**To:** design team
**Subject:** kick-off, five-fingered myoelectric prosthetic hand, left, adult

Prosthetists ask us for an electric hand for people who have lost a hand below the elbow. They want one that grips like a hand, not like a pair of tongs. We plan 50 a year.

**What the wearer must be able to do**
- Pinch between thumb and index with 15 N, hold a key, and close the fingers round uneven things.
- Work a touch screen with the index finger alone.
- Close the hand fully in 1.2 s at 7.4 V.
- Keep a grip when the current fails, and still get the hand open.
- Turn the hand at the wrist, where it must hold 1.5 N m, and take it off, both without tools and with the other hand.

**Loads at rest**
- 32 N on the pad of any fingertip, 40 N on the thumb's pad.
- 44 N sideways on a finger's outer part.
- A bag of 152 N hanging in the closed hand.

**Size and mass**
- At most 235 mm long with everything at the wrist, and 95 mm wide across the knuckles.
- At most 600 g on the arm, without battery.

**What it fits**
- The forearm socket is laminated round a 50 mm diameter at the wrist. It holds the battery (two lithium cells, 7.4 V, 5 A at most) and two skin electrodes. Four conductors come to the wrist: plus, minus and two signals.

**Surroundings**
- Daily wear, usually under a glove, with dust, sweat and splashes.

**Cost**
- Parts for one hand should stay under 2,500 euros, tooling included, in the first year.

**Who makes it**
- We run a small precision shop with lathes, mills and a sheet laser. Regular suppliers mould, cast, forge, sinter, print, extrude, cut gears, wind springs, harden, plate, cut rubber and assemble boards.

---

### What 15 N at a fingertip costs at the knuckle

The index must move alone and the fingers must close round uneven things, so each digit needs its own drive. In a pinch the index stands at about 47 degrees in both joints. The contact is then 68 mm from the knuckle and 33 mm from the middle joint. If one drive bends both joints at the same rate, the levers add to 101 mm at most: 15 N × 0.101 m = 1.52 N m. The thumb has one driven joint, 93 mm from its end, and needs 1.40 N m.

The loads at rest are harder. With the long finger straight, 32 N square to its pad has levers of 69 and 32 mm, which makes 3.2 N m. If one finger takes the worst share of the bag, I estimate 4.1 N m.

### Motors in the digits, not in the palm

A drive with worm, gearbox, motor and encoder is 54 mm long. Four of them behind the knuckles would fill most of a 73.5 mm palm frame, and the index's would run through the place where the thumb must root. So each drive lies inside its own digit, and the palm keeps the board and the thumb. A finger becomes 18 mm wide at a 20 mm pitch, and the knuckle row 83 mm.

### A worm that holds without current

An ordinary gearbox of about 1,500 to 1 could drive the joint directly, but its last wheel would carry the whole 1.5 N m. The small N20 box bears 0.2 N m for a moment. It would also need a brake.

Instead a 100 to 1 box turns a single-start worm, which walks round a fixed wheel of 28 teeth, module 0.7. The worm's lead angle is 4.9 degrees and its friction angle at least 5.7, so it locks itself.

- Torque: 1.5 mN m × 2,800 × 0.8 × 0.457 = 1.54 N m, and 1.94 N m at the bridges' current limit.
- Speed: 42,000 rpm / 2,800 = 15 rpm, or 90 degrees a second.
- Thrust: 1.54 N m / 9.8 mm = 157 N in a grip and 418 N under the bag. An F5-10M thrust bearing carries 830 N at rest.

The worm slides on the motor's D shaft, so no thrust reaches the gearbox. It is hardened stainless 420 and the wheel phosphor bronze, hobbed with a throat so that it bears across its full 5 mm. A 2 mm key in the worm's tail winds a finger open through a slot in the back cover, under a peel-off strip.

### Curling the outer joint

A rigid link would pass every knock on the fingertip into the worm. A 1 mm braided polyethylene cord only pulls, so the tip can fold when struck from behind, and a small spring straightens it. The cord runs at 5 mm radius at both joints, so they bend one to one, until near the fist the cord lifts off the outer pulley and the tip lags by about 4 degrees. If the whole 1.94 N m went into it, it would carry 387 N; it breaks at 1,760 N. A third joint is left out: the fingertip has a fixed bend of 35 degrees.

### A thumb swung by hand

A pinch and a key grip need the thumb in different places. A sixth drive would add cost and mass, and at 54 mm would not fit the 23 mm bay. The wearer slides a button 3 mm, swings the thumb, and a sprung pin drops into one of four holes 30 degrees apart. A load of 15 N sideways on the open thumb's end, 111 mm out, puts 219 N on the 2.5 mm nose, or 45 MPa in shear.

### A wrist that clicks and comes off

A hollow hub turns in a plain bush. Four ball plungers on a 16.5 mm radius find notches 15 degrees apart. Seated, each spring gives about 21 N on 45-degree flanks: 4 × 21 × 16.5 = 1.4 N m without friction, and about 1.9 with a coefficient of 0.15. To fit the hand, a skirt pilots it into the forearm ring, then a key clocks it, and only then does the M48 × 1 nut meet its thread. Four turns back push it off its seat. An O-ring keeps the nut from working loose.

### Eleven nylon shapes and no moulds

Shells, links, tips, thumb, covers and a cable comb are eleven shapes. At 5,000 euros a mould, tooling alone would cost 1,100 euros a hand in the first year. They are printed in PA12, which also allows the hollow tips and the pockets round the motor. Holes that carry the hinge are reamed.

Metal goes where load is concentrated. Knuckle bases, thumb bracket and worm housings are milled 7075; the chassis is milled 6061. Wrist parts are turned. The notch ring is laser-cut, hardened and ground. Pads are cut from rubber sheet, and the index's is a conductive grade, on a tip with conductive paint, for touch screens. All five digits use the same worm, wheel, housing and motor, which makes batches of 250 a year.

The main bought parts are the gear motors, ball bearings, plungers, coaxial plug and socket, connectors, dowels, spring pins and screws.

### Wires across moving joints

One 1.6 mm high-flex cable with six cores runs to each digit. It passes the knuckle at 5.05 mm radius, so 95 degrees draws 8.4 mm, which a loop in the palm gives. It is clamped in the digit and again before its plug. The controller lets only three digits take more than 0.5 A at once: 3 × 1.1 + 2 × 0.5 = 4.3 A, and the logic adds 0.15 A at most.

### Building and mending

Each finger is built complete: the motor is screwed to the housing, bearings and worm go in from the tail, the housing is pinned to its base, then the right shell, cord and cable, and the left shell. The thumb goes into the chassis first, then the hub, the fingers, the board and the covers, and last the coupling. With the covers off, a finger leaves by two screws, once its cable is lifted out of the comb and unplugged.

### Check against the brief

- **Pinch 15 N:** to be tested. 1.54 N m stands against 1.52, on typical motor figures that the supplier must confirm. Friction in joints and cord isn't counted; if it eats the margin, the 1.1 A that ends a grip must rise toward 1.2. A straight finger gives only 13 N. A bridge that limits early would leave about 1.45 N m, or 14 N. So each bridge is measured on its board before varnishing, and gets a shunt that makes it limit between 1.2 and 1.33 A. That is above the 1.1 A of a full grip, and at 1.33 A the gearbox gives 1.89 mN m × 100 × 0.8 = 0.15 N m, of the 0.2 it bears.
- **Key grip, uneven objects:** to be tested; the thumb's positions and separate drives provide for them.
- **Touch screen:** to be tested with the conductive pad, and with the glove on, whose fingertip must conduct too.
- **Closing in 1.2 s:** to be tested. At 7.4 V and full speed the thumb's 98 degrees take 1.09 s. That leaves 0.11 s for starting, when only three motors may draw more than 0.5 A. The slow squeeze on an object adds about 0.15 s. At 6.5 V it is about 1.24 s.
- **Grip without current:** met at rest, where the friction angle is 7 to 9 degrees against a lead of 4.9. In motion the margin is less than a degree, so holding under vibration is to be tested.
- **Opening without current:** missed. A finger can be wound open only from 25 degrees of flexion upward, where the key's slot lines up. The thumb has no such slot, and reaching its worm is to be tested. A wide grip, with the fingers bent less than 25 degrees, may therefore stay shut, so the thumb must get a release that works without current at every angle. A straight key alone won't do, as the swing pin lies behind the worm of a nearly straight thumb; what will, and what strength it costs the bracket, has to be worked out.
- **Wrist holds 1.5 N m:** to be tested; it needs friction to get there. If it slips sooner, stiffer plungers must go in.
- **Turning and removal without tools:** turning is met, as 1.9 N m takes 23 N at the edges of the 83 mm palm. Removal isn't shown: the nut is knurled, but its drag on the O-ring has to be measured.
- **32 N on a fingertip:** to be tested. 330 N on one tooth, with a form factor of 0.39, gives 330 / (5 × 0.7 × 0.39) = 242 MPa.
- **40 N on the thumb:** to be tested. At the pad's outer end it makes 3.2 N m, about the same tooth load.
- **44 N sideways:** to be tested; I estimate that the middle link bears 49 N.
- **Bag of 152 N:** to be tested; about 306 MPa if one tooth of one finger takes the worst share. Cast phosphor bronze yields at about half of that, so a hard-drawn grade that bears it must be specified.
- **Length and width:** met, 212 mm of 235 and 83 mm of 95.
- **Mass:** to be weighed. Adding up the pieces at full density gives 551 g of the 600 allowed, with the ring that stays on the forearm, but without cables, grease and the board's components.
- **Forearm socket and supply:** met in normal use, a 50 mm ring, four poles and about 4.5 A of the 5 allowed. If the controller's limits failed, the bridges alone would let five motors draw 5 × 1.33 = 6.7 A, so the board has a fuse. Its rating has yet to be chosen, as an ordinary 5 A fuse can carry 6.7 A for long.
- **Dust and splashes:** to be tested. No moving joint is sealed; grease, stainless worms, board varnish and the glove must do. Against sweat the plungers, circlip, wrist shim, anchor pins and spring pins, now bare, blackened or oiled steel, must become stainless.
- **Cost:** not costed; parts and tooling must be priced against the 2,500 euros before release. Printed nylon, one design of drive for all digits, stock gear motors and the hand-swung thumb serve it.

The wheel's flanks are the wearing part, and there is no clutch. Their life in daily wear, and under blows, has yet to be established. The wrist fits only our own ring.

I have yet to bring the thumb's release into the model that follows. It must be in it before the hand goes out.

design.py (build123d, millimetres) builds the pieces and their assembly, and ends with product, the parts list, where each made piece names the folder of its shop programs. Its other words: bodies: what moves as one, the first standing still; joins: how the copies of a body hold; joints: a tree, each at 0 in the pose drawn; stops: copies that meet at the end of a range; couples: gears, screws, belts and cables; followers: pushed along until they touch; springs: their two ends; cables: drawn only; order: each copy with the way it comes from, and how far; show: about six seconds of the product at work; stands: false if it is held, hung or bolted down; mounted: what a wall, door or bench holds; yearly: how many are made in a year; spec: the ratings, loads, sizes and flows of such a product; drives: what moves each axis; tools: tool points with their payload. Part 1 of 3:

FILE: design.py
"""Left myoelectric prosthetic hand: five worm-driven digits, a thumb that is swung by hand and locks, a notched wrist that comes off."""

import functools
import math
from bisect import bisect
from itertools import accumulate

from build123d import *


# The hand's frame: X toward the fingertips, Z out of the back, Y toward the little finger, origin over the middle knuckle.
# A digit's frame: x along it, z out of its back, origin on its knuckle axis.

# ---- Layout and pose
FINGER_PITCH = 20
KNUCKLES = {"index": (-2, -FINGER_PITCH, -3.6), "middle": (0, 0, -2.6), "ring": (-3, FINGER_PITCH, -4.1), "little": (-9, 2 * FINGER_PITCH, -6.4)}
HINGE = (51, 8.4)  # the middle joint, from the knuckle
TIP_LONG, TIP_MEDIUM, TIP_SHORT = (26.5, 15.5), (25, 13.8), (21, 11)  # from the middle joint to the bend, and on to the end, without the pad
TIP_BEND = 35
SWING_Y, SWING_Z = -15.5, -7  # the thumb's swing axis
THUMB_X, THUMB_RISE = -53, 18  # its flexion axis, and how far this lies from the swing axis
WRIST = (-88, 7, -10)  # middle of the hub's face
KNUCKLE_RANGE, THUMB_RANGE, SWING_RANGE, WRIST_RANGE = 95, 98, 90, 340
FLEX, ROLL, HEIGHT = 25, 45, 47.2
CLEAR_M16, CLEAR_M2, CLEAR_M25, CLEAR_M3, LEAD_IN = 1.7, 2.2, 2.7, 3.2, 0.3

# ---- Worm drive, the same in all five digits; its chamber is packed with waterproof PTFE grease
MODULE, TEETH, PRESSURE_ANGLE, SHIFT = 0.7, 28, 20, 0.4  # the shift thickens the wheel's teeth
WORM_D, BACKLASH = 8.2, 0.03  # pitch diameter; play taken off worm and wheel each
LEAD = math.pi * MODULE
LEAD_ANGLE = math.degrees(math.atan(MODULE / WORM_D))  # under 5 degrees: the worm locks itself
WHEEL_R, WHEEL_W = MODULE * TEETH / 2, 5
WHEEL_TIP_R = WHEEL_R + (1 + SHIFT) * MODULE
WHEEL_FOOT, WHEEL_BACK, WHEEL_CORNER = 4.6, 8, 5  # two flats and a cut corner, where the worm never comes
WHEEL_HOLES, WHEEL_HOLE_R, WHEEL_HOLE_D = (-14, 48, 110), 5.1, 4.3  # they lighten it and keep grease
CENTRES = WHEEL_R + SHIFT * MODULE + WORM_D / 2
THUMB_FLEX = FLEX - 360 / TEETH  # one tooth less than the fingers
WORM_TIP_D, WORM_ROOT_D = WORM_D + 2 * MODULE, WORM_D - 2.5 * MODULE
HOB_R, WHEEL_RIM_R = WORM_D / 2 + 1.25 * MODULE, 11  # the worm's own hob, fed in radially, cuts the wheel's throat into this rim
GROOVE_AT = WHEEL_R * math.radians((90 - FLEX) % (360 / TEETH))  # the groove, on the wheel's side
GROOVE_FLOOR = LEAD / 2 + BACKLASH - 2.5 * MODULE * math.tan(math.radians(PRESSURE_ANGLE))
FRONT_BEARING, FRONT_SEAT = (6, 10, 3, 7.2), 6.2  # MR106: bore, outside, width, inner ring; where it begins
FRONT_FIT = FRONT_BEARING[0] + 0.008  # the worm's seat for it, ground m5
THRUST_BEARING, THRUST_SEAT = (5, 10, 4, 1.15), 9.5  # F5-10M: bore, outside, height, a washer; where it begins
WALL_AT = THRUST_SEAT + THRUST_BEARING[2]  # the housing's front wall takes the thrust of a grip
WORM_TAIL, WORM_HEEL, THREAD_FROM, THREAD_TO, COLLAR_FROM, WORM_END = -8.3, -4.4, -3.4, 3.2, 5.6, WALL_AT - 0.2
TAIL_D, TAIL_FIT, RELIEF_D, COLLAR_D = 4, 3.96, 6.3, 7
WORM_BORE, D_BORE, D_AT = 3.1, 3.04, (4.8, 9.3)  # the motor's shaft goes through a round bore into a D-shaped one
D_PILOT, D_PILOT_X = 2.5, -0.25  # the hole from which that is broached
RELEASE_HEX, RELEASE_DEEP, CHIP_ROOM = 2, 2.5, 0.6  # a key in the worm's tail opens a finger without current; the thumb has yet to get its release
TAIL_THREAD, TAIL_PITCH, TAIL_L, TAIL_NOSE, TAIL_NOSE_D, TAIL_HEX, TAIL_HEX_DEEP, END_PLAY = 12, 0.5, 5.7, 3.1, 7, 8, 1.5, 0.04
SPINDLE_D, LOCK_D, LOCK = 3, 2.5, (-5.8, 1.7)  # the spindle; the dowel that keeps the wheel from turning, and its place
GRIP = 0.01  # the wheel's holes are reamed so much under its m6 pins and keep them; those in aluminium are H7

# ---- Gear motor: N20 with neodymium magnets, 7.4 V, 42000 rpm, 1.6 mN m an ampere, with a steel gearbox and an encoder
MOTOR_X, MOTOR_W, MOTOR_H = 15.2, 12, 10
GEARBOX_L, CAN_L, ENCODER_L, MAGNET_D = 9, 15, 4.5, 7
SHAFT_D, SHAFT_FLAT, SHAFT_L, PILOT_D = 3, 1, 10, 4
MOTOR_SCREW_Y, MOTOR_SCREW_HEAD, MOTOR_SCREW_GRIP, MOTOR_TAPPED = 4.5, (2.4, 0.5), 1, 1.5  # the N20's two M1.6 threads
LEAD_OUT, LEAD_OUT_W, LEAD_OUT_L = 7.3, 8, 4  # the encoder's socket under the can
MOTOR_RPM, MOTOR_NM, MOTOR_NM_LIMIT = 42000, 0.0015, 0.00189  # at 1.1 A, which ends a grip, and at the bridges' 1.33 A; 0.15 A turn the motor itself
GEARBOX, GEARBOX_EFFICIENCY = 100, 0.8  # it bears 200 mN m for a moment, and gives 120 at the end of a grip
FRICTION_ANGLE = 5.7  # the greased worm as it runs; at rest 7 to 9 degrees, and always more than the lead angle
EFFICIENCY = GEARBOX_EFFICIENCY * math.tan(math.radians(LEAD_ANGLE)) / math.tan(math.radians(LEAD_ANGLE + FRICTION_ANGLE))

# ---- Worm housing and knuckle base
HOUSING_R, HOUSING_FROM, TAPPED_TO, CORE_TO = 7, -10.2, -6.8, -6
LUG_R, LUG_IN, LUG_FOOT = 4, 4.95, 1.2
SPINE_TO, SPINE_W, SPINE_Z = 27, 12, (5, 9)  # a bar under the motor that carries the shells
ROOFS, FORK_R = ((7.6, 11.5), (5.6, 21.5)), 1.6  # the fork's roof, and how far forward each step of it reaches
WINDOW, WINDOW_W, WINDOW_TOP = (-8.7, 8.4), 8, 11.4  # where the wheel reaches the worm
LUG_SCREW, SPINE_SCREW = (10.5, 3), (24, 7)
LUG_SCREW_Y, SPINE_SCREW_Y, THUMB_SCREW_Y = 8.8, 8.4, 7.8  # their heads
KNUCKLE_SEAT = 4.5
KNUCKLE_BUSH = (3.05, KNUCKLE_SEAT + 0.02, 2.35, 7, 0.3)  # bore, outside, length, flange, its thickness
BASE_W, BASE_R, BASE_L, BASE_FOOT, GUSSET_TO = 9.1, 5, 29.5, -1.2, -11
FORK_W, FORK_DEEP = WHEEL_W + 0.1, 8.6
BASE_SCREWS, BASE_SCREW_HEAD = ((-21.3, -1.5), (-26.5, 1.5)), (4.7, 2.8)

# ---- Cord, cable and return spring
CORD_D, SPLICE_D = 1, 1.4  # braided polyethylene, and over the 45 mm bury of its one eye; it breaks at 1760 N and carries 387 at most
CABLE_D, CORE_D = 1.6, 1  # a digit's high-flex cable has two AWG 28 cores for the motor and four AWG 32 for the encoder
CABLE_BEND, CABLE_PINCH = 4.8, 1.35  # its least radius; the gap in which its jacket is clamped at each end
LANE, CORD_GROOVE = (FORK_W + BASE_W) / 4, 1.1  # the cord runs in a groove round one cheek of the base
REBATE_R, REBATE_W, REBATE_CUTTER = 4.2, 1.5, 16  # the cable slides in a rebate of the other, whose flange keeps it off the wheel
CABLE_LANE, CABLE_OVER = (BASE_W + CABLE_D) / 2 - REBATE_W + 0.05, REBATE_R + CABLE_D / 2 + 0.05
JAW_X, JAW_Z = (30.5, 33.5), (5, 8)  # the left shell's jaw, which clamps the cable against the right shell
BASE_TOP = BASE_R - CORD_D / 2  # the groove's floor, level with the tang
TENSIONER = (-15.5, 0.6)  # a winch on the tang: each turn takes up 19 mm of cord, and the cord's pull tightens its screw
SPOOL_D, SPOOL_RIM, SPOOL_Z = 5, 7.2, (0.4, 2.5, 5)  # waist; rim; the top of its foot, its waist and its knurled head
NOTCH_W, KNOT_D, KNOT_DEEP = 1.1, 2.2, 1.8  # the notch in that head, and the seat for the cord's knot
DRUM_R, PULLEY_R, PULLEY_W, PULLEY_Y = 5, 4.9, 2.1, 2.35  # to the cord's middle and to the rim of the pulley in the middle joint
PULLEY_GROOVE = SPLICE_D + 0.1
CURL = BASE_R / DRUM_R  # degrees of the middle joint for one of the knuckle
ANCHOR, ANCHOR_D, ANCHOR_L, ANCHOR_END = (6.8, 3), 2, 8, -3.2  # the pin in the cord's eye
BARREL_D, BARREL_FOOT, BARREL_TOP = 4.4, -4.5, 3.3  # it holds that pin; its ends from the cross hole
BARREL_KNURL, BARREL_TAPPED, BARREL_DRILLED = (-4.1, -1.6), 0, -0.8
WIRE, COIL_R, COIL_TURNS, COIL_PITCH, LEG = 0.5, 3.2, 5, 0.75, 4.2  # wound open, so that each leg presses on the floor of its groove
SPRING_FLOORS = (-6.05, -2.2)  # of its pockets in the right shell and in the middle link
COIL_Y = (sum(SPRING_FLOORS) - COIL_TURNS * COIL_PITCH) / 2
SPRING_PRELOAD = 30  # degrees, with the finger straight

# ---- Finger shells, middle link and tips
# A row: x, z of the widest line, tilt, half width, height above it, depth below it, fullness above and below.
FINGER_ROWS = [(-7.5, 14.2, 0, 8.3, 8.2, 15, 2.1, 4.5), (-4, 14.2, 0, 8.8, 8.6, 20, 2.2, 5.5), (0, 14.2, 0, 9, 8.7, 21.6, 2.2, 6),
               (5, 14.2, 0, 9, 8.7, 21.6, 2.2, 6), (10, 14.2, 0, 9, 8.7, 20.6, 2.3, 5.5), (16, 14.2, 0, 8.9, 8.6, 16.4, 2.5, 5),
               (24, 14.1, 0, 8.7, 8.4, 13.6, 2.7, 4.5), (34, 13.5, 0, 8.3, 8.4, 13, 2.7, 4.5), (42, 12.6, 0, 8, 8.5, 12.3, 2.7, 4.5),
               (47, 10.6, 0, 7.8, 8.3, 10, 2.7, 4.5), (51, 8.9, 0, 7.6, 7.2, 6.8, 3, 4.5), (58, 8.4, 0, 7.2, 6, 6, 3.5, 4.5)]
SEAM, PLAY, MOTOR_PLAY = 0.1, 0.15, 0.3  # half the joint line between the shells; room round what they hold, and round the motor
LAP, LAP_LINE = 1, [(MOTOR_X + 0.8, 1.8), (43, 2), (43, 19.3), (40, 20.3), (MOTOR_X + 0.8, 20.9)]  # a lip closes that line from inside
WAY_FLOOR, WAY_W = 2.5, 9.4  # the way of cord and cable under the motor
CHANNEL_AT, CHANNEL_W, CHANNEL_FALL = (24.5, 3.1), 2.4, 4  # in that floor: where it begins, width, degrees; the cord sinks into it in a fist
EAR_R, EAR_IN, TONGUE_W = 6.1, 5.15, 9.8
FOLD = (-7.2, -5.4)  # from the middle joint: the corner into which the link folds
HINGE_D, HINGE_L, HINGE_KNURL = 3, 15, 2.2
HINGE_TIGHT, HINGE_FREE = HINGE_D - 0.04, HINGE_D + 0.05  # the pin's holes, both reamed
EAR_BUSH, EAR_BUSH_EDGE = (HINGE_D + 0.03, 8, 2.3), 0.15  # bore, outside, length: it spreads the cord's pull over the left ear
EAR_SEAT = EAR_BUSH[1] - 0.06  # reamed
VISOR_R, VISOR_W, VISOR_WALL = 23.5, 16.4, 1.05  # the shells go on round the knuckle, and keep it shut as it bends
VISOR_END, VISOR_NECK, CHEEK_R = BASE_TOP + 0.8, 15.5, 11.2  # its end, 2 degrees off the tang; the housing's tail shows above its neck
RELEASE_WAY, RELEASE_FROM = 2.6, 25  # the release key's way through visor and hood, open from this many degrees of flexion
KEY_STRIP, KEY_STRIP_Z = (35, 5), 24.8  # the rubber strip that is peeled off that way
NOSE_SCREW, NOSE_SCREW_Y, NOSE_BOSS_R = (42.9, 6.4), 6.1, 2
LINK_ROWS = [(-7, 0, 0, 7.5, 6.3, 6.1, 3, 4), (0, 0, 0, 7.6, 6.4, 6.1, 2.8, 4), (6, 0, 0, 7.2, 6.5, 5.9, 2.7, 4), (10.5, 0, 0, 6.6, 6.2, 5.7, 2.8, 4.3)]
LINK_L = LINK_ROWS[-1][0]
SPIGOT, SPIGOT_Z, SPIGOT_L, TIP_PIN_X, TIP_PIN_D = (7.6, 6), -1.2, 8, 14.5, 2
TIP_W, TIP_H, NAIL_L = 10, 8.4, 10
TIP_HOLLOW = (6.4, 6, 4.4)  # width; height before and after the bend
PAD_T, PAD_W, PAD_UNDER, PAD_UP, PAD_BEND, PAD_CORNER, PAD_SUNK = 1, 7.4, 9.2, 6.4, 2.5, 1.2, 0.4  # a finger's pad lies under its tip and turns up round the end

# ---- Thumb
SLEEVE_ROWS = [(1, 14.2, 0, 8.4, 8.3, 17.4, 2.4, 6), (10, 14.2, 0, 9, 8.6, 17, 2.6, 6), (16, 14.2, 0, 8.7, 8.5, 15.7, 3.2, 6),
               (24, 14, 0, 7.9, 8, 13.4, 4, 5.5), (32, 13.6, 0, 7.4, 7.9, 11, 3.6, 5), (43, 13.4, 0, 7.3, 7.8, 8.5, 3.3, 4)]  # a wide root
SLEEVE_L, SLEEVE_SKIRT = SLEEVE_ROWS[-1][0], (6.8, 6)  # behind and below this corner the sleeve is cut away for the bracket
THUMB_ROWS = [(SLEEVE_L, 13.4, 0, 7.9, 8, 8.8, 3.1, 4), (47, 13.4, 0, 8.2, 8, 8.9, 3, 4), (53, 13.3, 0, 8.3, 8, 9, 2.8, 4),
              (59, 13.1, 0, 8.1, 7.7, 8.8, 2.8, 4), (64, 12.7, 0, 6.6, 7, 8.2, 2.8, 4), (76, 11.8, 5, 6, 6.3, 7.3, 2.7, 4),
              (85, 10.5, 17, 5.7, 5.8, 5.8, 2.4, 2.8), (90, 8.3, 35, 5.6, 5.5, 5.4, 2.1, 2.2), (92.5, 5.9, 50, 5.5, 5.3, 5.3, 2, 2)]
THUMB_HOLLOW = [(58, 13.7, 0, 5.2, 5.3, 5.3, 3, 4), (65, 13.2, 0, 4.9, 4.9, 5.6, 2.8, 4), (76, 12.2, 5, 4.4, 4.3, 4.8, 2.7, 4),
                (85, 10.5, 17, 4.1, 4.2, 4, 2.4, 2.8), (89, 8.9, 32, 3.9, 3.9, 3.8, 2.1, 2.2)]
THUMB_SPIGOT, THUMB_SPIGOT_Z, THUMB_SPIGOT_L, THUMB_PIN_X, THUMB_PIN_D = (10.6, 11), 13.7, 16, 55, 2.5
THUMB_PAD, THUMB_PAD_AT, END_PAD_D = (35, 10), (62, 5.5), 10
SLEEVE_PAD, SLEEVE_PAD_AT, SLEEVE_PAD_SLOPE = (23, 9), (27.5, 1.9), 13
BRACKET_R, BRACKET_FRONT, BRACKET_REAR, BRACKET_FLOOR = 10.5, 5, -17, 11  # the last three from the flexion axis
GUARD_IN = HOUSING_R + 0.55
HEEL_R, STOP_GAP = 5, 0.15  # the corner behind the bracket's second stop face; play between its back and the chassis
HEEL_SWEEP = (BRACKET_R - HEEL_R) * math.sqrt(2) + HEEL_R
BRACKET_HOLES, BRACKET_HOLE_D = ((-5.8, 5.8), (-6.9, -1.6)), 5  # they lighten it
CABLE_SLOT_X, CABLE_SLOT_W, CABLE_SLOT_FLOOR = -6.5, 2.5, 4.8  # the thumb's cable lies in it, and is laid in with its plug on
SWING_SEAT, SWING_PLAY = 7, 0.05
SWING_BUSH = (5, SWING_SEAT + 0.02, 5, 8.5, 0.4)
SWING_PIN_D, SWING_FLAT = 4.96, 1.5  # the pin, and the flat on each end
SWING_STEP, LOCK_STROKE = 30, 3  # a button draws the lock pin out of one of four holes; the thumb itself only turns
INDEX_D, INDEX_R, INDEX_HOLE, INDEX_DEEP = 2.5, 7.6, 2.6, 3  # the pin's nose, and those holes
LOCK_GUIDE, LOCK_GUIDE_L, LOCK_BORE, LOCK_PLUG = 3, 5, 4.2, (5, 6)  # in the chassis: the pin's guide, the bore, its M5 plug
LOCK_NOSE_L, LOCK_BODY_D, LOCK_BODY_L, LOCK_FLAT, LOCK_TAPPED = LOCK_GUIDE_L + 2.9, 4.1, 11, 1.5, LOCK_PLUG[1] + 1.3
BUTTON_AT, BUTTON_D, BUTTON_H, BUTTON_STEM, BUTTON_SEAT = 6, 7.5, 3.5, 3.6, (4, 2)  # from the pin's shoulder; head; stem; seat of its screw
BUTTON_L, BUTTON_SLOT = 3.6, BUTTON_STEM + 0.2  # its stem's length, and the slot for it
SWING_SPRING = (0.5, 3.8, 10, 14)  # behind the lock pin: wire, outside, coils, free length; 4 N as fitted, 9 N drawn back
PLUNGER_D, PLUNGER_L, PLUNGER_CORE, BALL_D, BALL_STROKE, PLUNGER_GAP, NOTCH_D = 8, 16, 6.8, 4.5, 1.5, 0.15, 3.4
BALL_OUT = PLUNGER_GAP + NOTCH_D / 2 + BALL_D / 2 * (1 - math.sqrt(2))  # seated in a notch of 90 degrees

# ---- Chassis and covers
CHASSIS_TOP, CHASSIS_BOTTOM, POCKET_FLOOR, RECESS_FLOOR = -2, -12, -10.5, -7
POCKET = [(-32.5, 13.6), (-32.5, 26.4), (-28, 26.4), (-28, 33.6), (-38.5, 33.6), (-38.5, 47.8), (-47.5, 46.3), (-47.5, 38),
          (-56.5, 38), (-56.5, 43.5), (-66.5, 39.8), (-77.5, 33.8), (-77.5, 21.5), (-73, 21.5), (-73, 3.8), (-67.5, 3.8), (-67.5, -0.8), (-47.5, -0.8),
          (-47.5, 3.8), (-40.5, 3.8), (-40.5, -0.8), (-29.5, -0.8), (-29.5, 6.4)]
SIDE_POCKET, SIDE_POCKET_AT, RECESS, RECESS_AT = (6, 9), (-83.5, -11.6), (18, 25.2), (-84.3, 7)  # the recess takes the hub's screws
POCKET_R, POST_R, HATCH, HATCH_AT = 2.2, 2.75, (37, 19.6), (-54.3, 13.9)
CHASSIS_FRONT, CHASSIS_FRONT_LITTLE, FRONT_STEP = -14.5, -20.5, (21, 30)
THUMB_SIDE, LITTLE_SIDE = (-31.5, CHASSIS_FRONT, -18), (51.5, -25, 31.5)  # Y at the knuckles, X where it begins to run in, Y at the wrist
BAY_FRONT = THUMB_X + BRACKET_FRONT + SWING_BUSH[4] + SWING_PLAY  # the bay in which the thumb swings
BAY_REAR = THUMB_X + BRACKET_REAR - SWING_BUSH[4] - SWING_PLAY
BAY_Y, PIN_END, CORNER_R = SWING_Y + BRACKET_R + STOP_GAP, 6.5, 2.2  # the swing pin's ends lie in slots before and behind the bay
SLOT_W = BASE_W + 0.1
SWING_OVER = math.degrees(math.atan(STOP_GAP / (CHASSIS_TOP - SWING_Z - LEAD_IN)))  # past the end holes, until a flat of the bracket meets the bay's floor
SWING_SCREWS = [(BAY_FRONT + 3.8, SWING_Y), (BAY_REAR - 3.8, SWING_Y)]
LOCK_X, LOCK_Y = BAY_FRONT + LOCK_GUIDE_L, SWING_Y + INDEX_R  # the lock pin's shoulder
BAY_WALL, BAY_ROOF = 1, SWING_Z + HEEL_SWEEP + 0.4  # the back cover walls the bay off from the board
COVER_SCREWS = [(-37.5, -23), (-26, 10), (-52, 42.5), (-82, 25.5)]  # the first holds the back cover only
HUB_SCREWS = [(x, WRIST[1] + y) for x in (-85, -78.5) for y in (-9.5, 9.5)]
WALL, BACK_WALL, COVER_FLOOR, BOSS_R = 1.6, 1.2, 2, 3.3
# A cover's row: X, height above its rim, fullness, how much of the knuckles shows in it.
BACK_ROWS = [(WRIST[0], 17, 2, 0), (-76, 18.6, 2.4, 0), (-58, 21.4, 2.9, 0.1), (-42, 23.8, 3.4, 0.45), (-27, 25.3, 3.6, 1), (9, 25.3, 3.6, 1)]
PALM_ROWS = [(WRIST[0], -23, 2.1, 0), (-80, -24.4, 2.7, 0), (-74, -23.8, 3.1, 0), (-68, -21.2, 3.4, 0), (-60, -18.2, 3.8, 0), (-40, -15.2, 4.5, 0),
             (-22, -12.6, 5, 0), (CHASSIS_FRONT, -9.6, 4, 0)]
KNUCKLE_LINE = [(-31.5, 0), (-31.5, 7), (-31.2, 14), (-27.8, 20.9), (-20, 24.3), (-14.5, 23), (-10, 21.3), (-5.5, 23.9), (0, 25.3), (5.5, 24.1), (10, 22.6),
                (14.5, 23), (20, 23.8), (25.5, 22.6), (30, 20.9), (34.5, 20.6), (40, 21.3), (47.8, 17.9), (51.2, 11), (51.5, 5), (51.5, 0)]
HOOD_R, HOOD_TOP, HOOD_LIP, HOOD_WALL = 9.6, VISOR_R + 0.4, 8.5, 1.1  # the room for each finger under the back cover; its lip overlaps the visor in a fist
LIP_BOW = 1.8  # how far each lip falls back toward its sides
PALM_EDGE, PALM_HEEL = -3.5, -77.2  # the palm cover leaves the thumb's side open
PALM_PAD, PALM_PAD_AT, PALM_PAD_SLOPE = (38, 33), (-41, 16.5, -26.9), 8.2
PALM_NOTCH, PALM_POST, PALM_POST_X = (3, 2), (3.5, 4.4), -33  # for the thumb's cable: a notch in its rim, and a post that clamps it on the chassis

# ---- Wrist
WRIST_D, FLANGE_T, WRIST_GAP = 50, 3.5, 0.3
TONGUE_R, TONGUE_L, TONGUE_T = 15, 12.5, 6.5
TONGUE_AT = WRIST[2] - CHASSIS_BOTTOM
WRIST_BUSH = (16, 18, 12, 24, 1)
JOURNAL_D, HUB_BORE = 15.96, 11
COUPLING_D, COUPLING_WEB, COUPLING_HUB, COUPLING_L = 43.92, 6.2, 23, 11.8  # the hand turns in it
COUPLING_COLLAR, COLLAR_Z = 46.6, (1.6, 3.2)  # the coupling nut draws this collar on to the ring
SKIRT_D, SKIRT_BORE, SKIRT_L = 43.6, 41.7, 16.5  # a skirt pilots the hand from 13 mm off home, long before the thread meets at 4
SHIM_T, CLIP_T, CLIP_GROOVE, CLIP_SLOT = 0.5, 1, 15.2, 1.1  # DIN 471, 16 x 1
CLIP_AT = FLANGE_T + WRIST_GAP + COUPLING_L + SHIM_T + 0.05
HUB_L = CLIP_AT + CLIP_SLOT + 1.7
WRIST_NOTCH_R, WRIST_STEP = 16.5, 15
NOTCH_RING, NOTCH_FLATS, NOTCH_HOLE = (28.4, 37.4, 1.5), 26.8, 1.2  # bore, outside, thickness; across its two flats; the hole under each notch
NOTCH_SEAT_D, NOTCH_PLAY = 38.4, 0.1
WRIST_PLUNGERS = range(45, 360, 90)
COUPLING_HOLES, COUPLING_HOLE_R, COUPLING_HOLE_D = (0, 90, 180), 16.2, 9  # they lighten it
TRACK_R, TRACK_W, TRACK_DEEP, STOP_D, STOP_L, STOP_OUT = 20, 2.4, 2, 2, 8, 2
KEY_D, KEY_L, KEY_Z = 2, 4, 7  # a pin in the ring
KEY_SLOT, KEY_FLARE = 2.1, 2  # it meets this slot's flared mouth 7 mm from home, and has clocked the hand at 4.7
RING_L, RING_BORE, RING_FLOOR = 18, 44, 16.5  # a 50 mm lamination ring
RING_THREAD, RING_PITCH, RING_THREAD_L, RING_NECK, RING_COLLAR = 48, 1, 4, 46.6, 5.6
RING_GROOVES, RING_GROOVE = (9, 13.5), (3.5, 1.8)  # keys for the socket's laminate
RING_HOLES, RING_HOLE_R, RING_HOLE_D = range(0, 360, 60), 15, 11  # for the socket's wires
NUT_D, NUT_L, NUT_LIP, NUT_BORE, NUT_RELIEF = 51.6, 8.3, 1.3, 44.2, 1.6
NUT_THREAD_TO, NUT_MOUTH, O_RING = 6.9, 48.2, 1  # in its last turn the nut's plain mouth squeezes an O-ring by a fifth, as a friction lock
COAX_D, COAX_PITCH, COAX_L, COAX_SOCKET_D, COAX_BOSS = 12, 1, 6, 14, (18, 2)

# ---- Main board
BOARD = [(-33, -4.5), (-33, 35.5), (-66, 35.5), (-74.5, 30), (-74.5, -3.4), (-46, -3.4), (-46, -4.5)]
BOARD_T, SPACER_H = 1.6, 3
BOARD_Z = CHASSIS_TOP + SPACER_H
BOARD_SCREWS = [(-44, 0.5), (-45, 30), (-71, 0.8), (-70, 27)]
FINGER_SOCKETS = [(-36.5, 0.5 + 10 * k) for k in range(4)]
THUMB_SOCKET, SUPPLY_SOCKET = (-43, 15), (-69, 14)  # on the underside
DIGIT_SOCKET, PH_SOCKET = (4.4, 8, 4.7), (4.5, 17.9, 6)  # Molex Pico-Clasp, 6 poles; JST PH, 8 poles
CLASP_AT = 1.1  # the middle of the first one's body, from its footprint's origin
PLUG_OUT = 2
COMB_X, COMB_T, COMB_Z, COMB_POST = -49.3, 3, (7, 16), (5, 7)  # the comb that clamps the fingers' cables: its bar, and a post on each front screw
COMB_ARCH = (22, 3)  # in its bar, over the capacitors and the ring finger's cable
LOOP_Z, LOOP_X = 14.4, -55  # behind it each cable rolls in a loop, which gives 8.4 mm over a finger's travel and has 2 to spare
LOOP_LANES = [[(-47, -10, 8.4)], [(-43, -4.6, 8.4)], [(-37, 15.5, 6.6), (-48, 13.2, 8)], [(-45, 36.9, 5)]]  # the way into each one's lower run


# ---- Sculpted bodies

def even(rows, count, weight=0.5):
    """Rows at even steps, on curves that pass through the given ones and never overshoot them."""
    steps = [math.hypot(b[0] - a[0], max(abs(v - u) for u, v in zip(a[1:6], b[1:6])) * weight) for a, b in zip(rows, rows[1:])]
    rates = [[(v - u) / h for u, v in zip(a, b)] for a, b, h in zip(rows, rows[1:], steps)]
    slopes = [rates[0], *([2 * p * q / (p + q) if p * q > 0 else 0 for p, q in zip(a, b)] for a, b in zip(rates, rates[1:])), rates[-1]]
    out = []
    for i in range(count):
        s, k = i * sum(steps) / (count - 1), 0
        while k < len(steps) - 1 and s > steps[k]:
            s, k = s - steps[k], k + 1
        t, h = s / steps[k], steps[k]
        out.append([(1 + 2 * t) * (1 - t) ** 2 * a + t * (1 - t) ** 2 * h * p + t * t * (3 - 2 * t) * b + t * t * (t - 1) * h * q
                    for a, b, p, q in zip(rows[k], rows[k + 1], slopes[k], slopes[k + 1])])
    return out


def section(x, z, tilt, half, above, below, full_above, full_below):
    """A limb's outline: two half ovals, of fullness 2 for an ellipse and 6 for nearly a rectangle."""
    edges = []
    for high, full in ((above, full_above), (-below, full_below)):
        turns = [k * math.pi / 200 for k in range(201)]
        fine = [Vector(0, half * math.copysign(abs(math.cos(t)) ** (2 / full), math.cos(t)), high * round(math.sin(t), 9) ** (2 / full)) for t in turns]
        run = [0, *accumulate((b - a).length for a, b in zip(fine, fine[1:]))]
        spots = [(bisect(run, s := run[-1] * k / 12) - 1, s) for k in range(1, 12)]
        points = [fine[0], *(fine[i] + (fine[i + 1] - fine[i]) * ((s - run[i]) / (run[i + 1] - run[i])) for i, s in spots), fine[-1]]
        ways = [Vector(0, 0, way * math.copysign(run[-1] / 12, high)) for way in (1, -1)]
        edges.append(Edge.make_spline(points, ways, parameters=list(range(13)), scale=False))
    return Pos(x, 0, z) * Rot(0, tilt, 0) * Wire(edges)


def limb(rows, count=20):
    return Solid.make_loft([section(*row) for row in even(rows, count)])


def palm_sides(x):
    """Y of the palm's edges at X. Toward the wrist the thumb's side runs in straight, the little finger's by an arc."""
    (y0, x0, w0), (y1, x1, w1) = THUMB_SIDE, LITTLE_SIDE
    radius = ((WRIST[0] - x1) ** 2 + (y1 - w1) ** 2) / (2 * (y1 - w1))
    return y0 + (w0 - y0) * min(x - x0, 0) / (WRIST[0] - x0), y1 - radius + math.sqrt(radius ** 2 - min(x - x1, 0) ** 2)


def dome(rows, rim, wall=0):
    """A cover's body over the palm's outline; with a wall, the room inside it, which runs through the rim."""
    middle, half = (LITTLE_SIDE[0] + THUMB_SIDE[0]) / 2, (LITTLE_SIDE[0] - THUMB_SIDE[0]) / 2
    knuckles = [((y - middle) / half, z / max(z for _, z in KNUCKLE_LINE)) for y, z in KNUCKLE_LINE]
    wires = []
    for x, high, full, bumps in even(rows, 16, 0):
        y0, y1, way = palm_sides(x)[0] + wall * 1.1, palm_sides(x)[1] - wall * 1.1, math.copysign(1, high)
        foot, top = rim - way * wall / 2, rim + high - way * wall * 1.1
        points = []
        for u, v in knuckles:
            size = bumps + (1 - bumps) / (abs(u) ** full + v ** full) ** (1 / full)
            points.append(Vector(x, (y0 + y1) / 2 + (y1 - y0) / 2 * u * size, foot + (top - foot) * v * size))
        wires.append(Wire([Edge.make_spline(points, parameters=list(range(len(points)))), Edge.make_line(points[-1], points[0])]))
    return Solid.make_loft(wires)


# ---- Planes and small helpers

def side(y):
    """A sketch plane of x and z at this y; it extrudes toward -y."""
    return Plane.XZ.offset(-y)


def frame(origin, z_dir, x_dir):
    return Location(Plane(origin, x_dir=x_dir, z_dir=z_dir))


def across(x, y, z, way=1):
    """At this point, z along +y or -y."""
    return frame((x, y, z), (0, way, 0), (1, 0, 0))


def polar(r, angle):
    return r * math.cos(math.radians(angle)), r * math.sin(math.radians(angle))


def turned(profile):
    """A half section of (radius, z) points, ready to revolve about Z."""
    with BuildSketch(Plane.XZ) as half:
        Polygon(*profile, align=None)
    return half.sketch


def point(d, angle=118):
    """Length of a drill's point."""
    return d / 2 / math.tan(math.radians(angle / 2))


def lead_in(d):
    """The chamfer of a hole that goes down from z = 0."""
    return Solid.make_cone(d / 2, d / 2 + LEAD_IN, LEAD_IN, Plane.XY.offset(-LEAD_IN))


UP, DOWN = (Align.CENTER, Align.CENTER, Align.MIN), (Align.CENTER, Align.CENTER, Align.MAX)
LOW, HIGH = (Align.MIN, Align.MIN), (Align.MAX, Align.MAX)


# ---- Worm drive

def worm_profile(stock=0):
    """With stock, as it is turned: the journals and the two shoulders that take thrust are ground."""
    tail, seat, nose = (d / 2 + stock for d in (TAIL_FIT, FRONT_FIT, THRUST_BEARING[0]))
    tip, heel, shoulder = WORM_TIP_D / 2, WORM_HEEL - stock, THRUST_SEAT + stock
    return [(0, WORM_TAIL), (tail - 0.3, WORM_TAIL), (tail, WORM_TAIL + 0.3), (tail, heel), (RELIEF_D / 2, heel), (RELIEF_D / 2, THREAD_FROM),
            (tip - 0.5, THREAD_FROM), (tip, THREAD_FROM + 0.5), (tip, THREAD_TO), (RELIEF_D / 2, THREAD_TO), (RELIEF_D / 2, COLLAR_FROM),
            (COLLAR_D / 2, COLLAR_FROM), (COLLAR_D / 2, FRONT_SEAT), (seat, FRONT_SEAT), (seat, shoulder), (nose, shoulder), (nose, WORM_END - 0.3),
            (nose - 0.3, WORM_END), (WORM_BORE / 2 + 0.2, WORM_END), (WORM_BORE / 2, WORM_END - 0.2), (WORM_BORE / 2, D_AT[1]),
            (0, D_AT[1] - point(WORM_BORE))]


def d_bore():
    with BuildSketch() as outline:
        Circle(D_BORE / 2)
        with Locations((SHAFT_FLAT + (D_BORE - SHAFT_D) / 2, 0)):
            Rectangle(D_BORE, D_BORE, align=(Align.MIN, Align.CENTER), mode=Mode.SUBTRACT)
    return outline.sketch


def make_worm():
    """Single start, right hand, hardened and polished. It slides on the motor's D shaft, so that no thrust reaches the gearbox."""
    root, out = WORM_ROOT_D / 2, WORM_TIP_D / 2 + 0.2
    mouth = GROOVE_FLOOR / 2 + (out - root) * math.tan(math.radians(PRESSURE_ANGLE))
    with BuildPart() as groove:
        with BuildSketch(Plane.XZ):
            Polygon((root, -GROOVE_FLOOR / 2), (out, -mouth), (out, mouth), (root, GROOVE_FLOOR / 2), align=None)
        sweep(path=Edge.make_helix(LEAD, LEAD, WORM_D / 2), is_frenet=True)
    with BuildPart() as worm:
        revolve(turned(worm_profile()), Axis.Z)
        for turn in range(-2, 2):
            add(Pos(0, 0, GROOVE_AT + turn * LEAD) * groove.part, mode=Mode.SUBTRACT)
        extrude(Plane.XY.offset(D_AT[0]) * d_bore(), D_AT[1] - D_AT[0], mode=Mode.SUBTRACT)
        with Locations((D_PILOT_X, 0, D_AT[0] - CHIP_ROOM)):
            Cylinder(D_PILOT / 2, 2 * CHIP_ROOM, align=UP, mode=Mode.SUBTRACT)
        with BuildSketch(Plane.XY.offset(WORM_TAIL)):
            RegularPolygon(RELEASE_HEX / 2 + 0.02, 6, major_radius=False)
        extrude(amount=RELEASE_DEEP, mode=Mode.SUBTRACT)
        with Locations((0, 0, WORM_TAIL)):
            Cylinder(RELEASE_HEX / 2, RELEASE_DEEP + CHIP_ROOM, align=UP, mode=Mode.SUBTRACT)
    return worm.part


def throat_shift(z):
    """The teeth's shift at this distance from the wheel's middle: their gaps follow the hob's round."""
    return SHIFT + (HOB_R - math.sqrt(HOB_R ** 2 - z ** 2)) / MODULE


def tooth_gap(z):
    """The section of one gap of the wheel, at this distance from its middle."""
    base, root, out = WHEEL_R * math.cos(math.radians(PRESSURE_ANGLE)), WHEEL_R + (throat_shift(z) - 1.25) * MODULE, WHEEL_RIM_R + 0.1
    involute = lambda r: math.degrees(math.tan(a := math.acos(min(base / r, 1))) - a)
    thicker = throat_shift(z) * MODULE * math.tan(math.radians(PRESSURE_ANGLE)) - BACKLASH / 2
    half = lambda r: 90 / TEETH - math.degrees(thicker / WHEEL_R) - involute(WHEEL_R) + involute(r)
    flank = [(root, half(root) / 2), (root + 0.1, half(root + 0.1) - 0.15),  # the hob's fillet
             *[(r, half(r)) for r in (root + 0.3, (root + out) / 2 + 0.15, out)]]
    with BuildSketch(Plane.XY.offset(z)) as gap:
        with BuildLine():
            sides = [Spline([polar(r, 180 / TEETH + math.degrees(z * MODULE / WORM_D / WHEEL_R) + way * a) for r, a in flank]) for way in (1, -1)]
            for end in (0, 1):
                Line(sides[0] @ end, sides[1] @ end)
        make_face()
    return gap.sketch


def wheel_flats():
    with BuildSketch() as outline:
        with Locations((-WHEEL_BACK, WHEEL_FOOT)):
            Rectangle(2 * WHEEL_RIM_R, 2 * WHEEL_RIM_R, align=(Align.MIN, Align.MAX))
        chamfer(outline.vertices().group_by(Axis.X)[0].sort_by(Axis.Y)[-1], WHEEL_CORNER)
    return outline.sketch


def make_worm_wheel():
    """Stands still in its base; the worm walks round it, and bears on its throated teeth from face to face. Its y points to the palm."""
    with BuildPart() as gap:
        loft([tooth_gap(k * (WHEEL_W + 0.2) / 6) for k in range(-3, 4)])
    with BuildPart() as wheel:
        Cylinder(WHEEL_RIM_R, WHEEL_W)
        Torus(WHEEL_TIP_R + HOB_R, HOB_R, mode=Mode.SUBTRACT)
        with PolarLocations(0, TEETH):
            add(gap.part, mode=Mode.SUBTRACT)
        extrude(wheel_flats(), WHEEL_W, both=True, mode=Mode.INTERSECT)
        for (x, z), d in (((0, 0), SPINDLE_D), (LOCK, LOCK_D)):
            with Locations((x, -z, WHEEL_W / 2)):
                Hole((d - GRIP) / 2)
                add(lead_in(d - GRIP), mode=Mode.SUBTRACT)
        with Locations(*[polar(WHEEL_HOLE_R, -a) for a in WHEEL_HOLES]):
            Hole(WHEEL_HOLE_D / 2)
    return wheel.part


def housing_side(more=0):
    """The housing seen from the side, without its spine."""
    top, foot = CENTRES + HOUSING_R + 1, CENTRES - HOUSING_R - 0.1
    with BuildSketch() as outline:
        with BuildLine():
            Polyline((0, -LUG_R), (MOTOR_X, LUG_FOOT), (MOTOR_X, top), (HOUSING_FROM, top), (HOUSING_FROM, foot), (-LUG_R, foot), (-LUG_R, 0))
            RadiusArc((-LUG_R, 0), (0, -LUG_R), -LUG_R)
        make_face()
        if more:
            offset(amount=more)
    return outline.sketch


def housing_end(more=0):
    """The housing seen from its end: round on top, with flat sides."""
    with BuildSketch() as outline:
        with Locations((0, CENTRES + more)):
            Circle(HOUSING_R)
            Rectangle(2 * HOUSING_R, CENTRES + LUG_R + 1, align=(Align.CENTER, Align.MAX))
    return outline.sketch


def housing_body(more=0, wider=0):
    with BuildPart() as body:
        extrude(Plane.XZ * housing_side(more), HOUSING_R + 1, both=True)
        with BuildSketch(Plane.YZ):
            add(housing_end(more))
            if wider:
                offset(amount=wider)
        extrude(amount=MOTOR_X + 1, both=True, mode=Mode.INTERSECT)
        with BuildSketch(Plane.YZ.offset(MOTOR_X)):
            with Locations((0, sum(SPINE_Z) / 2)):
                Rectangle(SPINE_W + 2 * wider, SPINE_Z[1] - SPINE_Z[0] + 2 * more)
        extrude(amount=SPINE_TO + more - MOTOR_X)
    return body.part


def make_worm_housing():
    """Takes the worm and its bearings from the tail and the motor on its front wall, and swings on the spindle by its two lugs."""
    screws, seat = (MOTOR_SCREW_Y, -MOTOR_SCREW_Y), MOTOR_X - MOTOR_SCREW_GRIP
    bores = [(0, TAIL_THREAD, TAPPED_TO), (0, TAIL_THREAD - TAIL_PITCH, CORE_TO), (0, FRONT_BEARING[1], WALL_AT), (0, PILOT_D + 0.1, MOTOR_X),
             *[(y, MOTOR_SCREW_HEAD[0] + 0.2, seat) for y in screws], *[(y, CLEAR_M16, MOTOR_X) for y in screws]]
    with BuildPart() as housing:
        add(housing_body())
        with BuildSketch(Plane.YZ.offset(-LUG_R)):  # the tail is round below too
            with Locations((0, CENTRES)):
                Rectangle(3 * HOUSING_R, 2 * HOUSING_R, align=(Align.CENTER, Align.MAX))
                Circle(HOUSING_R, mode=Mode.SUBTRACT)
        extrude(amount=HOUSING_FROM, mode=Mode.SUBTRACT)
        for y, d, end in bores:
            with BuildSketch(Plane.YZ.offset(HOUSING_FROM)):
                with Locations((y, CENTRES)):
                    Circle(d / 2)
            extrude(amount=end - HOUSING_FROM, mode=Mode.SUBTRACT)
        for roof, end in ROOFS:  # the fork
            with BuildSketch(Plane.XY.offset(roof)):
                with Locations((end, 0)):
                    RectangleRounded(end + LUG_R + 2 * FORK_R, 2 * LUG_IN, FORK_R, align=(Align.MAX, Align.CENTER))
            extrude(amount=-15, mode=Mode.SUBTRACT)
        with BuildSketch():
            with Locations((WINDOW[0], 0)):
                RectangleRounded(WINDOW[1] - WINDOW[0], WINDOW_W, FORK_R, align=(Align.MIN, Align.CENTER))
        extrude(amount=WINDOW_TOP, mode=Mode.SUBTRACT)
        with BuildSketch(Plane.XZ):
            Circle(KNUCKLE_SEAT / 2)
            with Locations(LUG_SCREW, SPINE_SCREW):
                Circle(1)  # M2
        extrude(amount=HOUSING_R, both=True, mode=Mode.SUBTRACT)
        with Locations(Plane.ZY.offset(-HOUSING_FROM)), Locations((CENTRES, 0)):
            add(lead_in(TAIL_THREAD), mode=Mode.SUBTRACT)
    return housing.part


def make_tail_bearing():
    """M12 x 0.5, set with thread locker. It carries the worm's tail, sets its end play, and takes a push on the digit's back with its nose."""
    r, nose, b, floor = TAIL_THREAD / 2, TAIL_NOSE_D / 2, TAIL_D / 2, TAIL_L - TAIL_HEX_DEEP - 0.3
    with BuildPart() as bearing:
        revolve(turned([(b + 0.2, 0), (nose, 0), (nose, TAIL_NOSE), (r - 0.3, TAIL_NOSE), (r, TAIL_NOSE + 0.3), (r, TAIL_L - 0.3), (r - 0.3, TAIL_L),
                        (TAIL_HEX / 2 - 0.05, TAIL_L), (TAIL_HEX / 2 - 0.05, floor), (b, floor), (b, 0.2)]), Axis.Z)
        with BuildSketch(Plane.XY.offset(TAIL_L)):
            RegularPolygon(TAIL_HEX / 2, 6, major_radius=False)
        extrude(amount=-TAIL_HEX_DEEP, mode=Mode.SUBTRACT)
    return bearing.part


def bush(bore, outside, length, flange, thick):
    """The flange stands on z = 0, the body goes down from it."""
    b, r, end = bore / 2, outside / 2, thick - length
    with BuildPart() as part:
        revolve(turned([(b + 0.15, end), (r - 0.2, end), (r, end + 0.3), (r, 0), (flange / 2, 0), (flange / 2, thick), (b, thick), (b, end + 0.15)]), Axis.Z)
    return part.part


def make_knuckle_bush():
    return bush(*KNUCKLE_BUSH)


def base_side():
    with BuildSketch() as outline:
        Circle(BASE_R)
        Polygon((0, BASE_TOP), (-BASE_L, BASE_TOP), (-BASE_L, BASE_FOOT), (GUSSET_TO, BASE_FOOT), polar(BASE_R, 250), align=None)
    return outline.sketch


def make_knuckle_base():
    """A fork for the wheel, with a groove for the cord round one cheek and a rebate for the cable round the other, and a tang for the chassis's slot."""
    with BuildPart() as base:
        extrude(Plane.XZ * base_side(), BASE_W / 2, both=True)
        with BuildSketch(side(LANE)):
            Rectangle(4 * BASE_R, 4 * BASE_R)
            with Locations((-BASE_R, 0)):
                SlotCenterToCenter(2 * BASE_R, 2 * BASE_TOP, mode=Mode.SUBTRACT)
        extrude(amount=CORD_GROOVE / 2, both=True, mode=Mode.SUBTRACT)
        with BuildSketch(side(REBATE_W - BASE_W / 2)):
            Rectangle(3 * BASE_L, 4 * BASE_R)
            with Locations((-BASE_L, 0)):
                SlotCenterToCenter(2 * BASE_L, 2 * REBATE_R, mode=Mode.SUBTRACT)
        extrude(amount=REBATE_W, mode=Mode.SUBTRACT)
        with BuildSketch():
            Rectangle(2 * FORK_DEEP, FORK_W)
            with Locations(TENSIONER):
                Circle(1.5)  # M3
        extrude(amount=BASE_R, both=True, mode=Mode.SUBTRACT)
        with Locations(*[(x, y, BASE_TOP) for x, y in BASE_SCREWS]):
            CounterBoreHole(CLEAR_M25 / 2, BASE_SCREW_HEAD[0] / 2, BASE_SCREW_HEAD[1])
        for (x, z), d in (((0, 0), SPINDLE_D), (LOCK, LOCK_D)):
            with Locations(across(x, BASE_W / 2, z)):
                Hole(d / 2)
                add(lead_in(d), mode=Mode.SUBTRACT)
    return base.part


def spool(bore, waist, rim, heights):
    """The half section of a pulley: its groove lies between the first two heights."""
    low, high, top = heights
    return [(bore, 0), (rim, 0), (rim, low), (waist, low), (waist, high), (rim, high), (rim, top), (bore, top)]


def tensioner_notch(width):
    with BuildSketch() as notch:
        with Locations((SPOOL_D / 2 + NOTCH_W / 2 + SPOOL_RIM / 4, 0)):
            SlotCenterToCenter(SPOOL_RIM / 2, width)
    return notch.sketch


def make_cord_tensioner():
    """The cord's free end goes twice round its waist and is knotted above the notch. It is wound by its knurled head, and clamped by its screw."""
    _, high, top = SPOOL_Z
    with BuildPart() as tensioner:
        revolve(turned(spool(CLEAR_M3 / 2, SPOOL_D / 2, SPOOL_RIM / 2, SPOOL_Z)), Axis.Z)
        for width, deep in ((NOTCH_W, top - high), (KNOT_D, KNOT_DEEP)):
            extrude(Plane.XY.offset(top) * tensioner_notch(width), -deep, mode=Mode.SUBTRACT)
    return tensioner.part


def make_cord_pulley():
    """It turns with the middle link, and keeps the cord off the nylon."""
    cheek = (PULLEY_W - PULLEY_GROOVE) / 2
    with BuildPart() as pulley:
        revolve(turned(spool(HINGE_FREE / 2, DRUM_R - SPLICE_D / 2, PULLEY_R, (cheek, PULLEY_W - cheek, PULLEY_W))), Axis.Z)
    return pulley.part


# ---- Fingers

def can_outline(more=0):
    with BuildSketch() as outline:
        Circle(MOTOR_W / 2 + more)
        Rectangle(MOTOR_W + 2, MOTOR_H + 2 * more, mode=Mode.INTERSECT)
    return outline.sketch


def motor_room(start):
    """Stands clear of the motor all round, and has the way for its cable."""
    can = MOTOR_X + GEARBOX_L
    with BuildPart() as room:
        with BuildSketch(Plane.YZ.offset(start)):
            with Locations((0, CENTRES)):
                Rectangle(MOTOR_W + 2 * MOTOR_PLAY, MOTOR_H + 2 * MOTOR_PLAY)
        extrude(amount=can + MOTOR_PLAY - start)
        with BuildSketch(Plane.YZ.offset(start)):
            with Locations((0, CENTRES)):
                add(can_outline(MOTOR_PLAY))
                Rectangle(WAY_W, LEAD_OUT + MOTOR_PLAY, align=(Align.CENTER, Align.MAX))
        extrude(amount=can + CAN_L + 1.6 + MOTOR_PLAY - start)
        with BuildSketch(Plane.YZ.offset(can)):
            with Locations((0, CENTRES)):
                Circle(MAGNET_D / 2 + 0.4)
        extrude(amount=CAN_L + ENCODER_L + MOTOR_PLAY)
    return room.part


def wheel_room():
    with BuildPart() as room:
        with BuildSketch(Plane.XZ):
            Circle(WHEEL_RIM_R + 0.3)
            with Locations((0, -WHEEL_FOOT - 0.6)):
                Rectangle(3 * WHEEL_TIP_R, WHEEL_TIP_R, align=(Align.CENTER, Align.MAX), mode=Mode.SUBTRACT)
        extrude(amount=WHEEL_W / 2 + 0.4, both=True)
    return room.part

def spring_pocket(leg_way):
    """Room for the coil round a boss that bears on the hinge pin, and a groove for one leg."""
    with BuildSketch() as pocket:
        Circle(COIL_R + 0.65)
        with Locations((leg_way * (LEG + 0.3) / 2, COIL_R + WIRE / 2)):  # the leg bears on the groove's outer wall
            Rectangle(LEG + 0.3, WIRE + 0.4, align=(Align.CENTER, Align.MAX))
        Circle(COIL_R - 0.75, mode=Mode.SUBTRACT)
    return pocket.sketch


def arch(half, top):
    """A section across the knuckle: round on top, with flat sides down to the axis."""
    with BuildSketch() as outline:
        with Locations((0, top - half)):
            Circle(half)
            Rectangle(2 * half, top - half, align=(Align.CENTER, Align.MAX))
    return outline.sketch


BACKWARD = Axis((0, 0, 0), (0, -1, 0))


def visor():
    """Round about the knuckle, so that it slides under its hood with an even gap."""
    rear, tail = FINGER_ROWS[0][0] + 2.5, HOUSING_FROM - 2 * PLAY
    with BuildPart() as part:
        revolve(Plane.YZ * (arch(VISOR_W / 2, VISOR_R) - arch(VISOR_W / 2 - VISOR_WALL, VISOR_R - VISOR_WALL)), BACKWARD, 90)
        with BuildSketch(Plane.XZ):
            Polygon((0, VISOR_END), (0, VISOR_NECK), (tail, VISOR_NECK), (tail, VISOR_R), (-VISOR_R, VISOR_R), (-VISOR_R, VISOR_END), align=None)
            Circle(CHEEK_R)
            with Locations((rear, 0)):
                Rectangle(VISOR_R, 2 * VISOR_R, align=(Align.MIN, Align.CENTER), mode=Mode.SUBTRACT)
        extrude(amount=VISOR_W, both=True, mode=Mode.INTERSECT)
        with BuildSketch(Plane.YZ.offset(tail - 5)):
            with Locations((0, CENTRES)):
                Circle(RELEASE_WAY / 2)
            with Locations((-CABLE_LANE, CABLE_OVER)):
                RectangleRounded(CABLE_D + 0.8, 2 * CABLE_D, 0.6)
        extrude(amount=-VISOR_R, mode=Mode.SUBTRACT)
    return part.part


@functools.cache
def finger_hull():
    """Both shells of a finger as one hollow body."""
    with BuildPart() as hull:
        add(limb(FINGER_ROWS, 30))
        with BuildSketch(Plane.XZ):  # the ears are round about the middle joint
            with Locations(HINGE):
                Polygon(FOLD, (FOLD[0] - 0.6, -12), (12, -12), (12, 12), polar(EAR_R + 4, 100), polar(EAR_R, 55), (0, 0), align=None)
                Circle(EAR_R, mode=Mode.SUBTRACT)
        extrude(amount=12, both=True, mode=Mode.SUBTRACT)
        add(visor())
        add(wheel_room(), mode=Mode.SUBTRACT)
        add(housing_body(PLAY), mode=Mode.SUBTRACT)
        add(motor_room(MOTOR_X), mode=Mode.SUBTRACT)
        with BuildSketch(Plane.XZ):  # the base swings through here
            with Locations((BASE_R + 0.5, ROOFS[0][0])):
                Rectangle(20, 20, align=HIGH)
        extrude(amount=BASE_W / 2 + 0.3, both=True, mode=Mode.SUBTRACT)
        with BuildSketch(Plane.XZ):  # the way of cord and cable, under the spine and under the cross screw
            with Locations((LUG_SCREW[0], WAY_FLOOR)):
                Rectangle(HINGE[0] - LUG_SCREW[0], NOSE_SCREW[1] - NOSE_BOSS_R - WAY_FLOOR, align=LOW)
                Rectangle(NOSE_SCREW[0] - NOSE_BOSS_R - LUG_SCREW[0], SPINE_Z[1] - WAY_FLOOR, align=LOW)
        extrude(amount=WAY_W / 2, both=True, mode=Mode.SUBTRACT)
        with BuildSketch(Plane.XZ):  # the middle link's tongue
            with Locations(HINGE):
                Circle(EAR_R + 0.4)
                with Locations((-EAR_R - 0.2, 0)):
                    Rectangle(20, 10, align=(Align.MIN, Align.MAX))
                with Locations((-1, 0)):
                    Rectangle(10, 12, align=LOW)
        extrude(amount=EAR_IN, both=True, mode=Mode.SUBTRACT)
        with BuildSketch(Plane.XZ):
            with Locations(HINGE):
                Circle(HINGE_TIGHT / 2)
            with Locations(LUG_SCREW, SPINE_SCREW, NOSE_SCREW):
                Circle(CLEAR_M2 / 2)
        extrude(amount=12, both=True, mode=Mode.SUBTRACT)
        with Locations(*screw_places(LUG_SCREW, LUG_SCREW_Y), *screw_places(SPINE_SCREW, SPINE_SCREW_Y)):
            add(countersink(), mode=Mode.SUBTRACT)
    return hull.part


def screw_places(spot, y):
    """The heads of a pair of screws, left and right."""
    return [across(spot[0], way * y, spot[1], way) for way in (1, -1)]


def countersink():
    with BuildPart() as sink:
        revolve(turned([(0, -2.25), (2.3, 0.05), (2.3, 2), (0, 2)]), Axis.Z)
    return sink.part


def left_of_seam(more=0):
    """What belongs to the left shell: its own half, and the lip that reaches into the right one. With more, the room that the right one leaves for it."""
    with BuildPart() as half:
        with Locations((0, SEAM - 2 * more, 0)):
            Box(4 * HINGE[0], 15, 60, align=(Align.CENTER, Align.MIN, Align.CENTER))
        with BuildSketch(side(SEAM)):
            Polygon(*LAP_LINE, align=None)
            if more:
                offset(amount=more)
        extrude(amount=SEAM + LAP)
    return half.part


def make_finger_shell_left():
    """The half toward the little finger; it has the lip, the cord's channel and the cable's jaw, and takes the ear bush and the cross screw's head."""
    with BuildPart() as shell:
        add(finger_hull())
        add(left_of_seam(), mode=Mode.INTERSECT)
        with Locations(Pos(*CHANNEL_AT, WAY_FLOOR + CHANNEL_W / 2) * Rot(0, 90 + CHANNEL_FALL, 0)):
            Cylinder(CHANNEL_W / 2, HINGE[0] - CHANNEL_AT[0], align=UP, mode=Mode.SUBTRACT)
        with BuildSketch(side(WAY_W / 2 + 0.5)):
            with Locations((JAW_X[0], JAW_Z[0])):
                RectangleRounded(JAW_X[1] - JAW_X[0], JAW_Z[1] - JAW_Z[0], 0.6, align=LOW)
        extrude(amount=WAY_W + 0.5 - CABLE_PINCH)
        with Locations(across(HINGE[0], EAR_IN, HINGE[1])):
            Cylinder(EAR_SEAT / 2, 4, align=UP, mode=Mode.SUBTRACT)
        with BuildSketch(side(NOSE_SCREW_Y)):
            with Locations(NOSE_SCREW):
                Circle(2.15)
        extrude(amount=-4, mode=Mode.SUBTRACT)
    return shell.part


def make_finger_shell_right():
    """The half toward the thumb; it takes the nut, the hinge pin's knurl and one leg of the return spring."""
    with BuildPart() as shell:
        add(finger_hull())
        add(left_of_seam(SEAM), mode=Mode.SUBTRACT)
        with BuildSketch(side(-NOSE_SCREW_Y)):
            with Locations(NOSE_SCREW):
                RegularPolygon(2.1, 6, major_radius=False, rotation=30)
        extrude(amount=4, mode=Mode.SUBTRACT)
        with BuildSketch(side(-EAR_IN + 1.5)):
            with Locations(HINGE):
                add(spring_pocket(-1))
        extrude(amount=-EAR_IN + 1.5 - SPRING_FLOORS[0], mode=Mode.SUBTRACT)
    return shell.part


def make_middle_link():
    """A slot for the cord and its pulley, a seat for the barrel, the spring's pocket, and a spigot for a tip of any length."""
    eye = ANCHOR_D / 2 + CORD_D + 0.2
    with BuildPart() as link:
        add(limb(LINK_ROWS, 8))
        with BuildSketch(Plane.XZ):
            Rectangle(10, 20, align=(Align.MAX, Align.CENTER))
            Circle(EAR_R - 0.05, mode=Mode.SUBTRACT)
        extrude(amount=10, both=True, mode=Mode.SUBTRACT)
        for way in (1, -1):  # room for the ears
            with BuildSketch(side(way * TONGUE_W / 2)):
                Circle(EAR_R + 0.4)
                with Locations((EAR_R + 0.4, 0)):
                    Rectangle(20, 10, align=HIGH)
                Polygon((0, 0), polar(EAR_R + 0.4, 50), (1, 10), (-10, 10), (-10, 0), align=None)
                if way > 0:  # the anchor pin's way opens into it
                    SlotArc(Edge.make_line((0, 0), ANCHOR), ANCHOR_D + 0.3)
            extrude(amount=-way * 4, mode=Mode.SUBTRACT)
        with BuildSketch(Plane.YZ.offset(LINK_L)):
            with Locations((0, SPIGOT_Z)):
                RectangleRounded(*SPIGOT, 1.5)
        extrude(amount=SPIGOT_L)
        chamfer(link.edges().group_by(Axis.X)[-1], 0.6)
        with BuildSketch(side(PULLEY_Y)):
            Circle(PULLEY_R + 0.2)
            Rectangle(10, 20, align=(Align.MAX, Align.CENTER))
            with Locations(ANCHOR):
                Circle(eye)
            with Locations((ANCHOR[0] + eye, ANCHOR[1])):
                Rectangle(14, 14, align=HIGH)
        extrude(amount=PULLEY_W / 2 + 0.1, both=True, mode=Mode.SUBTRACT)
        with BuildSketch(side(SPRING_FLOORS[1])):
            add(spring_pocket(1))
        extrude(amount=4, mode=Mode.SUBTRACT)
        with BuildSketch(Plane.XZ):
            Circle(HINGE_FREE / 2)
            with Locations((TIP_PIN_X, SPIGOT_Z)):
                Circle(TIP_PIN_D / 2)
        extrude(amount=10, both=True, mode=Mode.SUBTRACT)
        with Locations(across(ANCHOR[0], ANCHOR_END, ANCHOR[1])):
            Cylinder(ANCHOR_D / 2 + 0.05, 12, align=UP, mode=Mode.SUBTRACT)
        with Locations((ANCHOR[0], 0, ANCHOR[1] + BARREL_FOOT)):
            Cylinder(BARREL_D / 2 - 0.02, 10, align=UP, mode=Mode.SUBTRACT)
    return link.part


def make_cord_barrel():
    """Knurled at its foot. The pin through the cord's eye lies in its cross hole, under a set screw."""
    r, tapped, core = BARREL_D / 2, 2.5 / 2, 2.05 / 2  # M2.5
    with BuildPart() as barrel:
        revolve(turned([(0, BARREL_FOOT), (r - LEAD_IN, BARREL_FOOT), (r, BARREL_FOOT + LEAD_IN), (r, BARREL_TOP - 0.2), (r - 0.2, BARREL_TOP),
                        (tapped, BARREL_TOP), (tapped, BARREL_TAPPED), (core, BARREL_TAPPED), (core, BARREL_DRILLED),
                        (0, BARREL_DRILLED - point(2 * core))]), Axis.Z)
        with BuildSketch(Plane.XZ):
            Circle(ANCHOR_D / 2 + 0.025)
        extrude(amount=r, both=True, mode=Mode.SUBTRACT)
    return barrel.part


def make_ear_bush():
    return ring(*EAR_BUSH, EAR_BUSH_EDGE)


def make_hinge_pin():
    """Its upper end is knurled, and bites in the right shell's ear; spring, link and pulley are threaded on it before the left shell goes on."""
    return dowel(HINGE_D, HINGE_L)


def spring_path():
    coil = Edge.make_helix(COIL_PITCH, COIL_PITCH * (COIL_TURNS + FLEX * CURL / 360), COIL_R)
    first, last = (Vector(polar(LEG, 90 + angle)) for angle in (0, FLEX * CURL))  # the legs stand square to the axis, and lie flat in their grooves
    return Wire([Edge.make_line(coil @ 0 - first, coil @ 0), coil, Edge.make_line(coil @ 1, coil @ 1 + last)])


def make_return_spring():
    """A torsion spring about Z; it is wound tighter as the joint bends."""
    path = spring_path()
    with BuildPart() as spring:
        with BuildSketch(Plane(path @ 0, z_dir=path % 0)):
            Circle(WIRE / 2)
        sweep(path=path)
    return spring.part
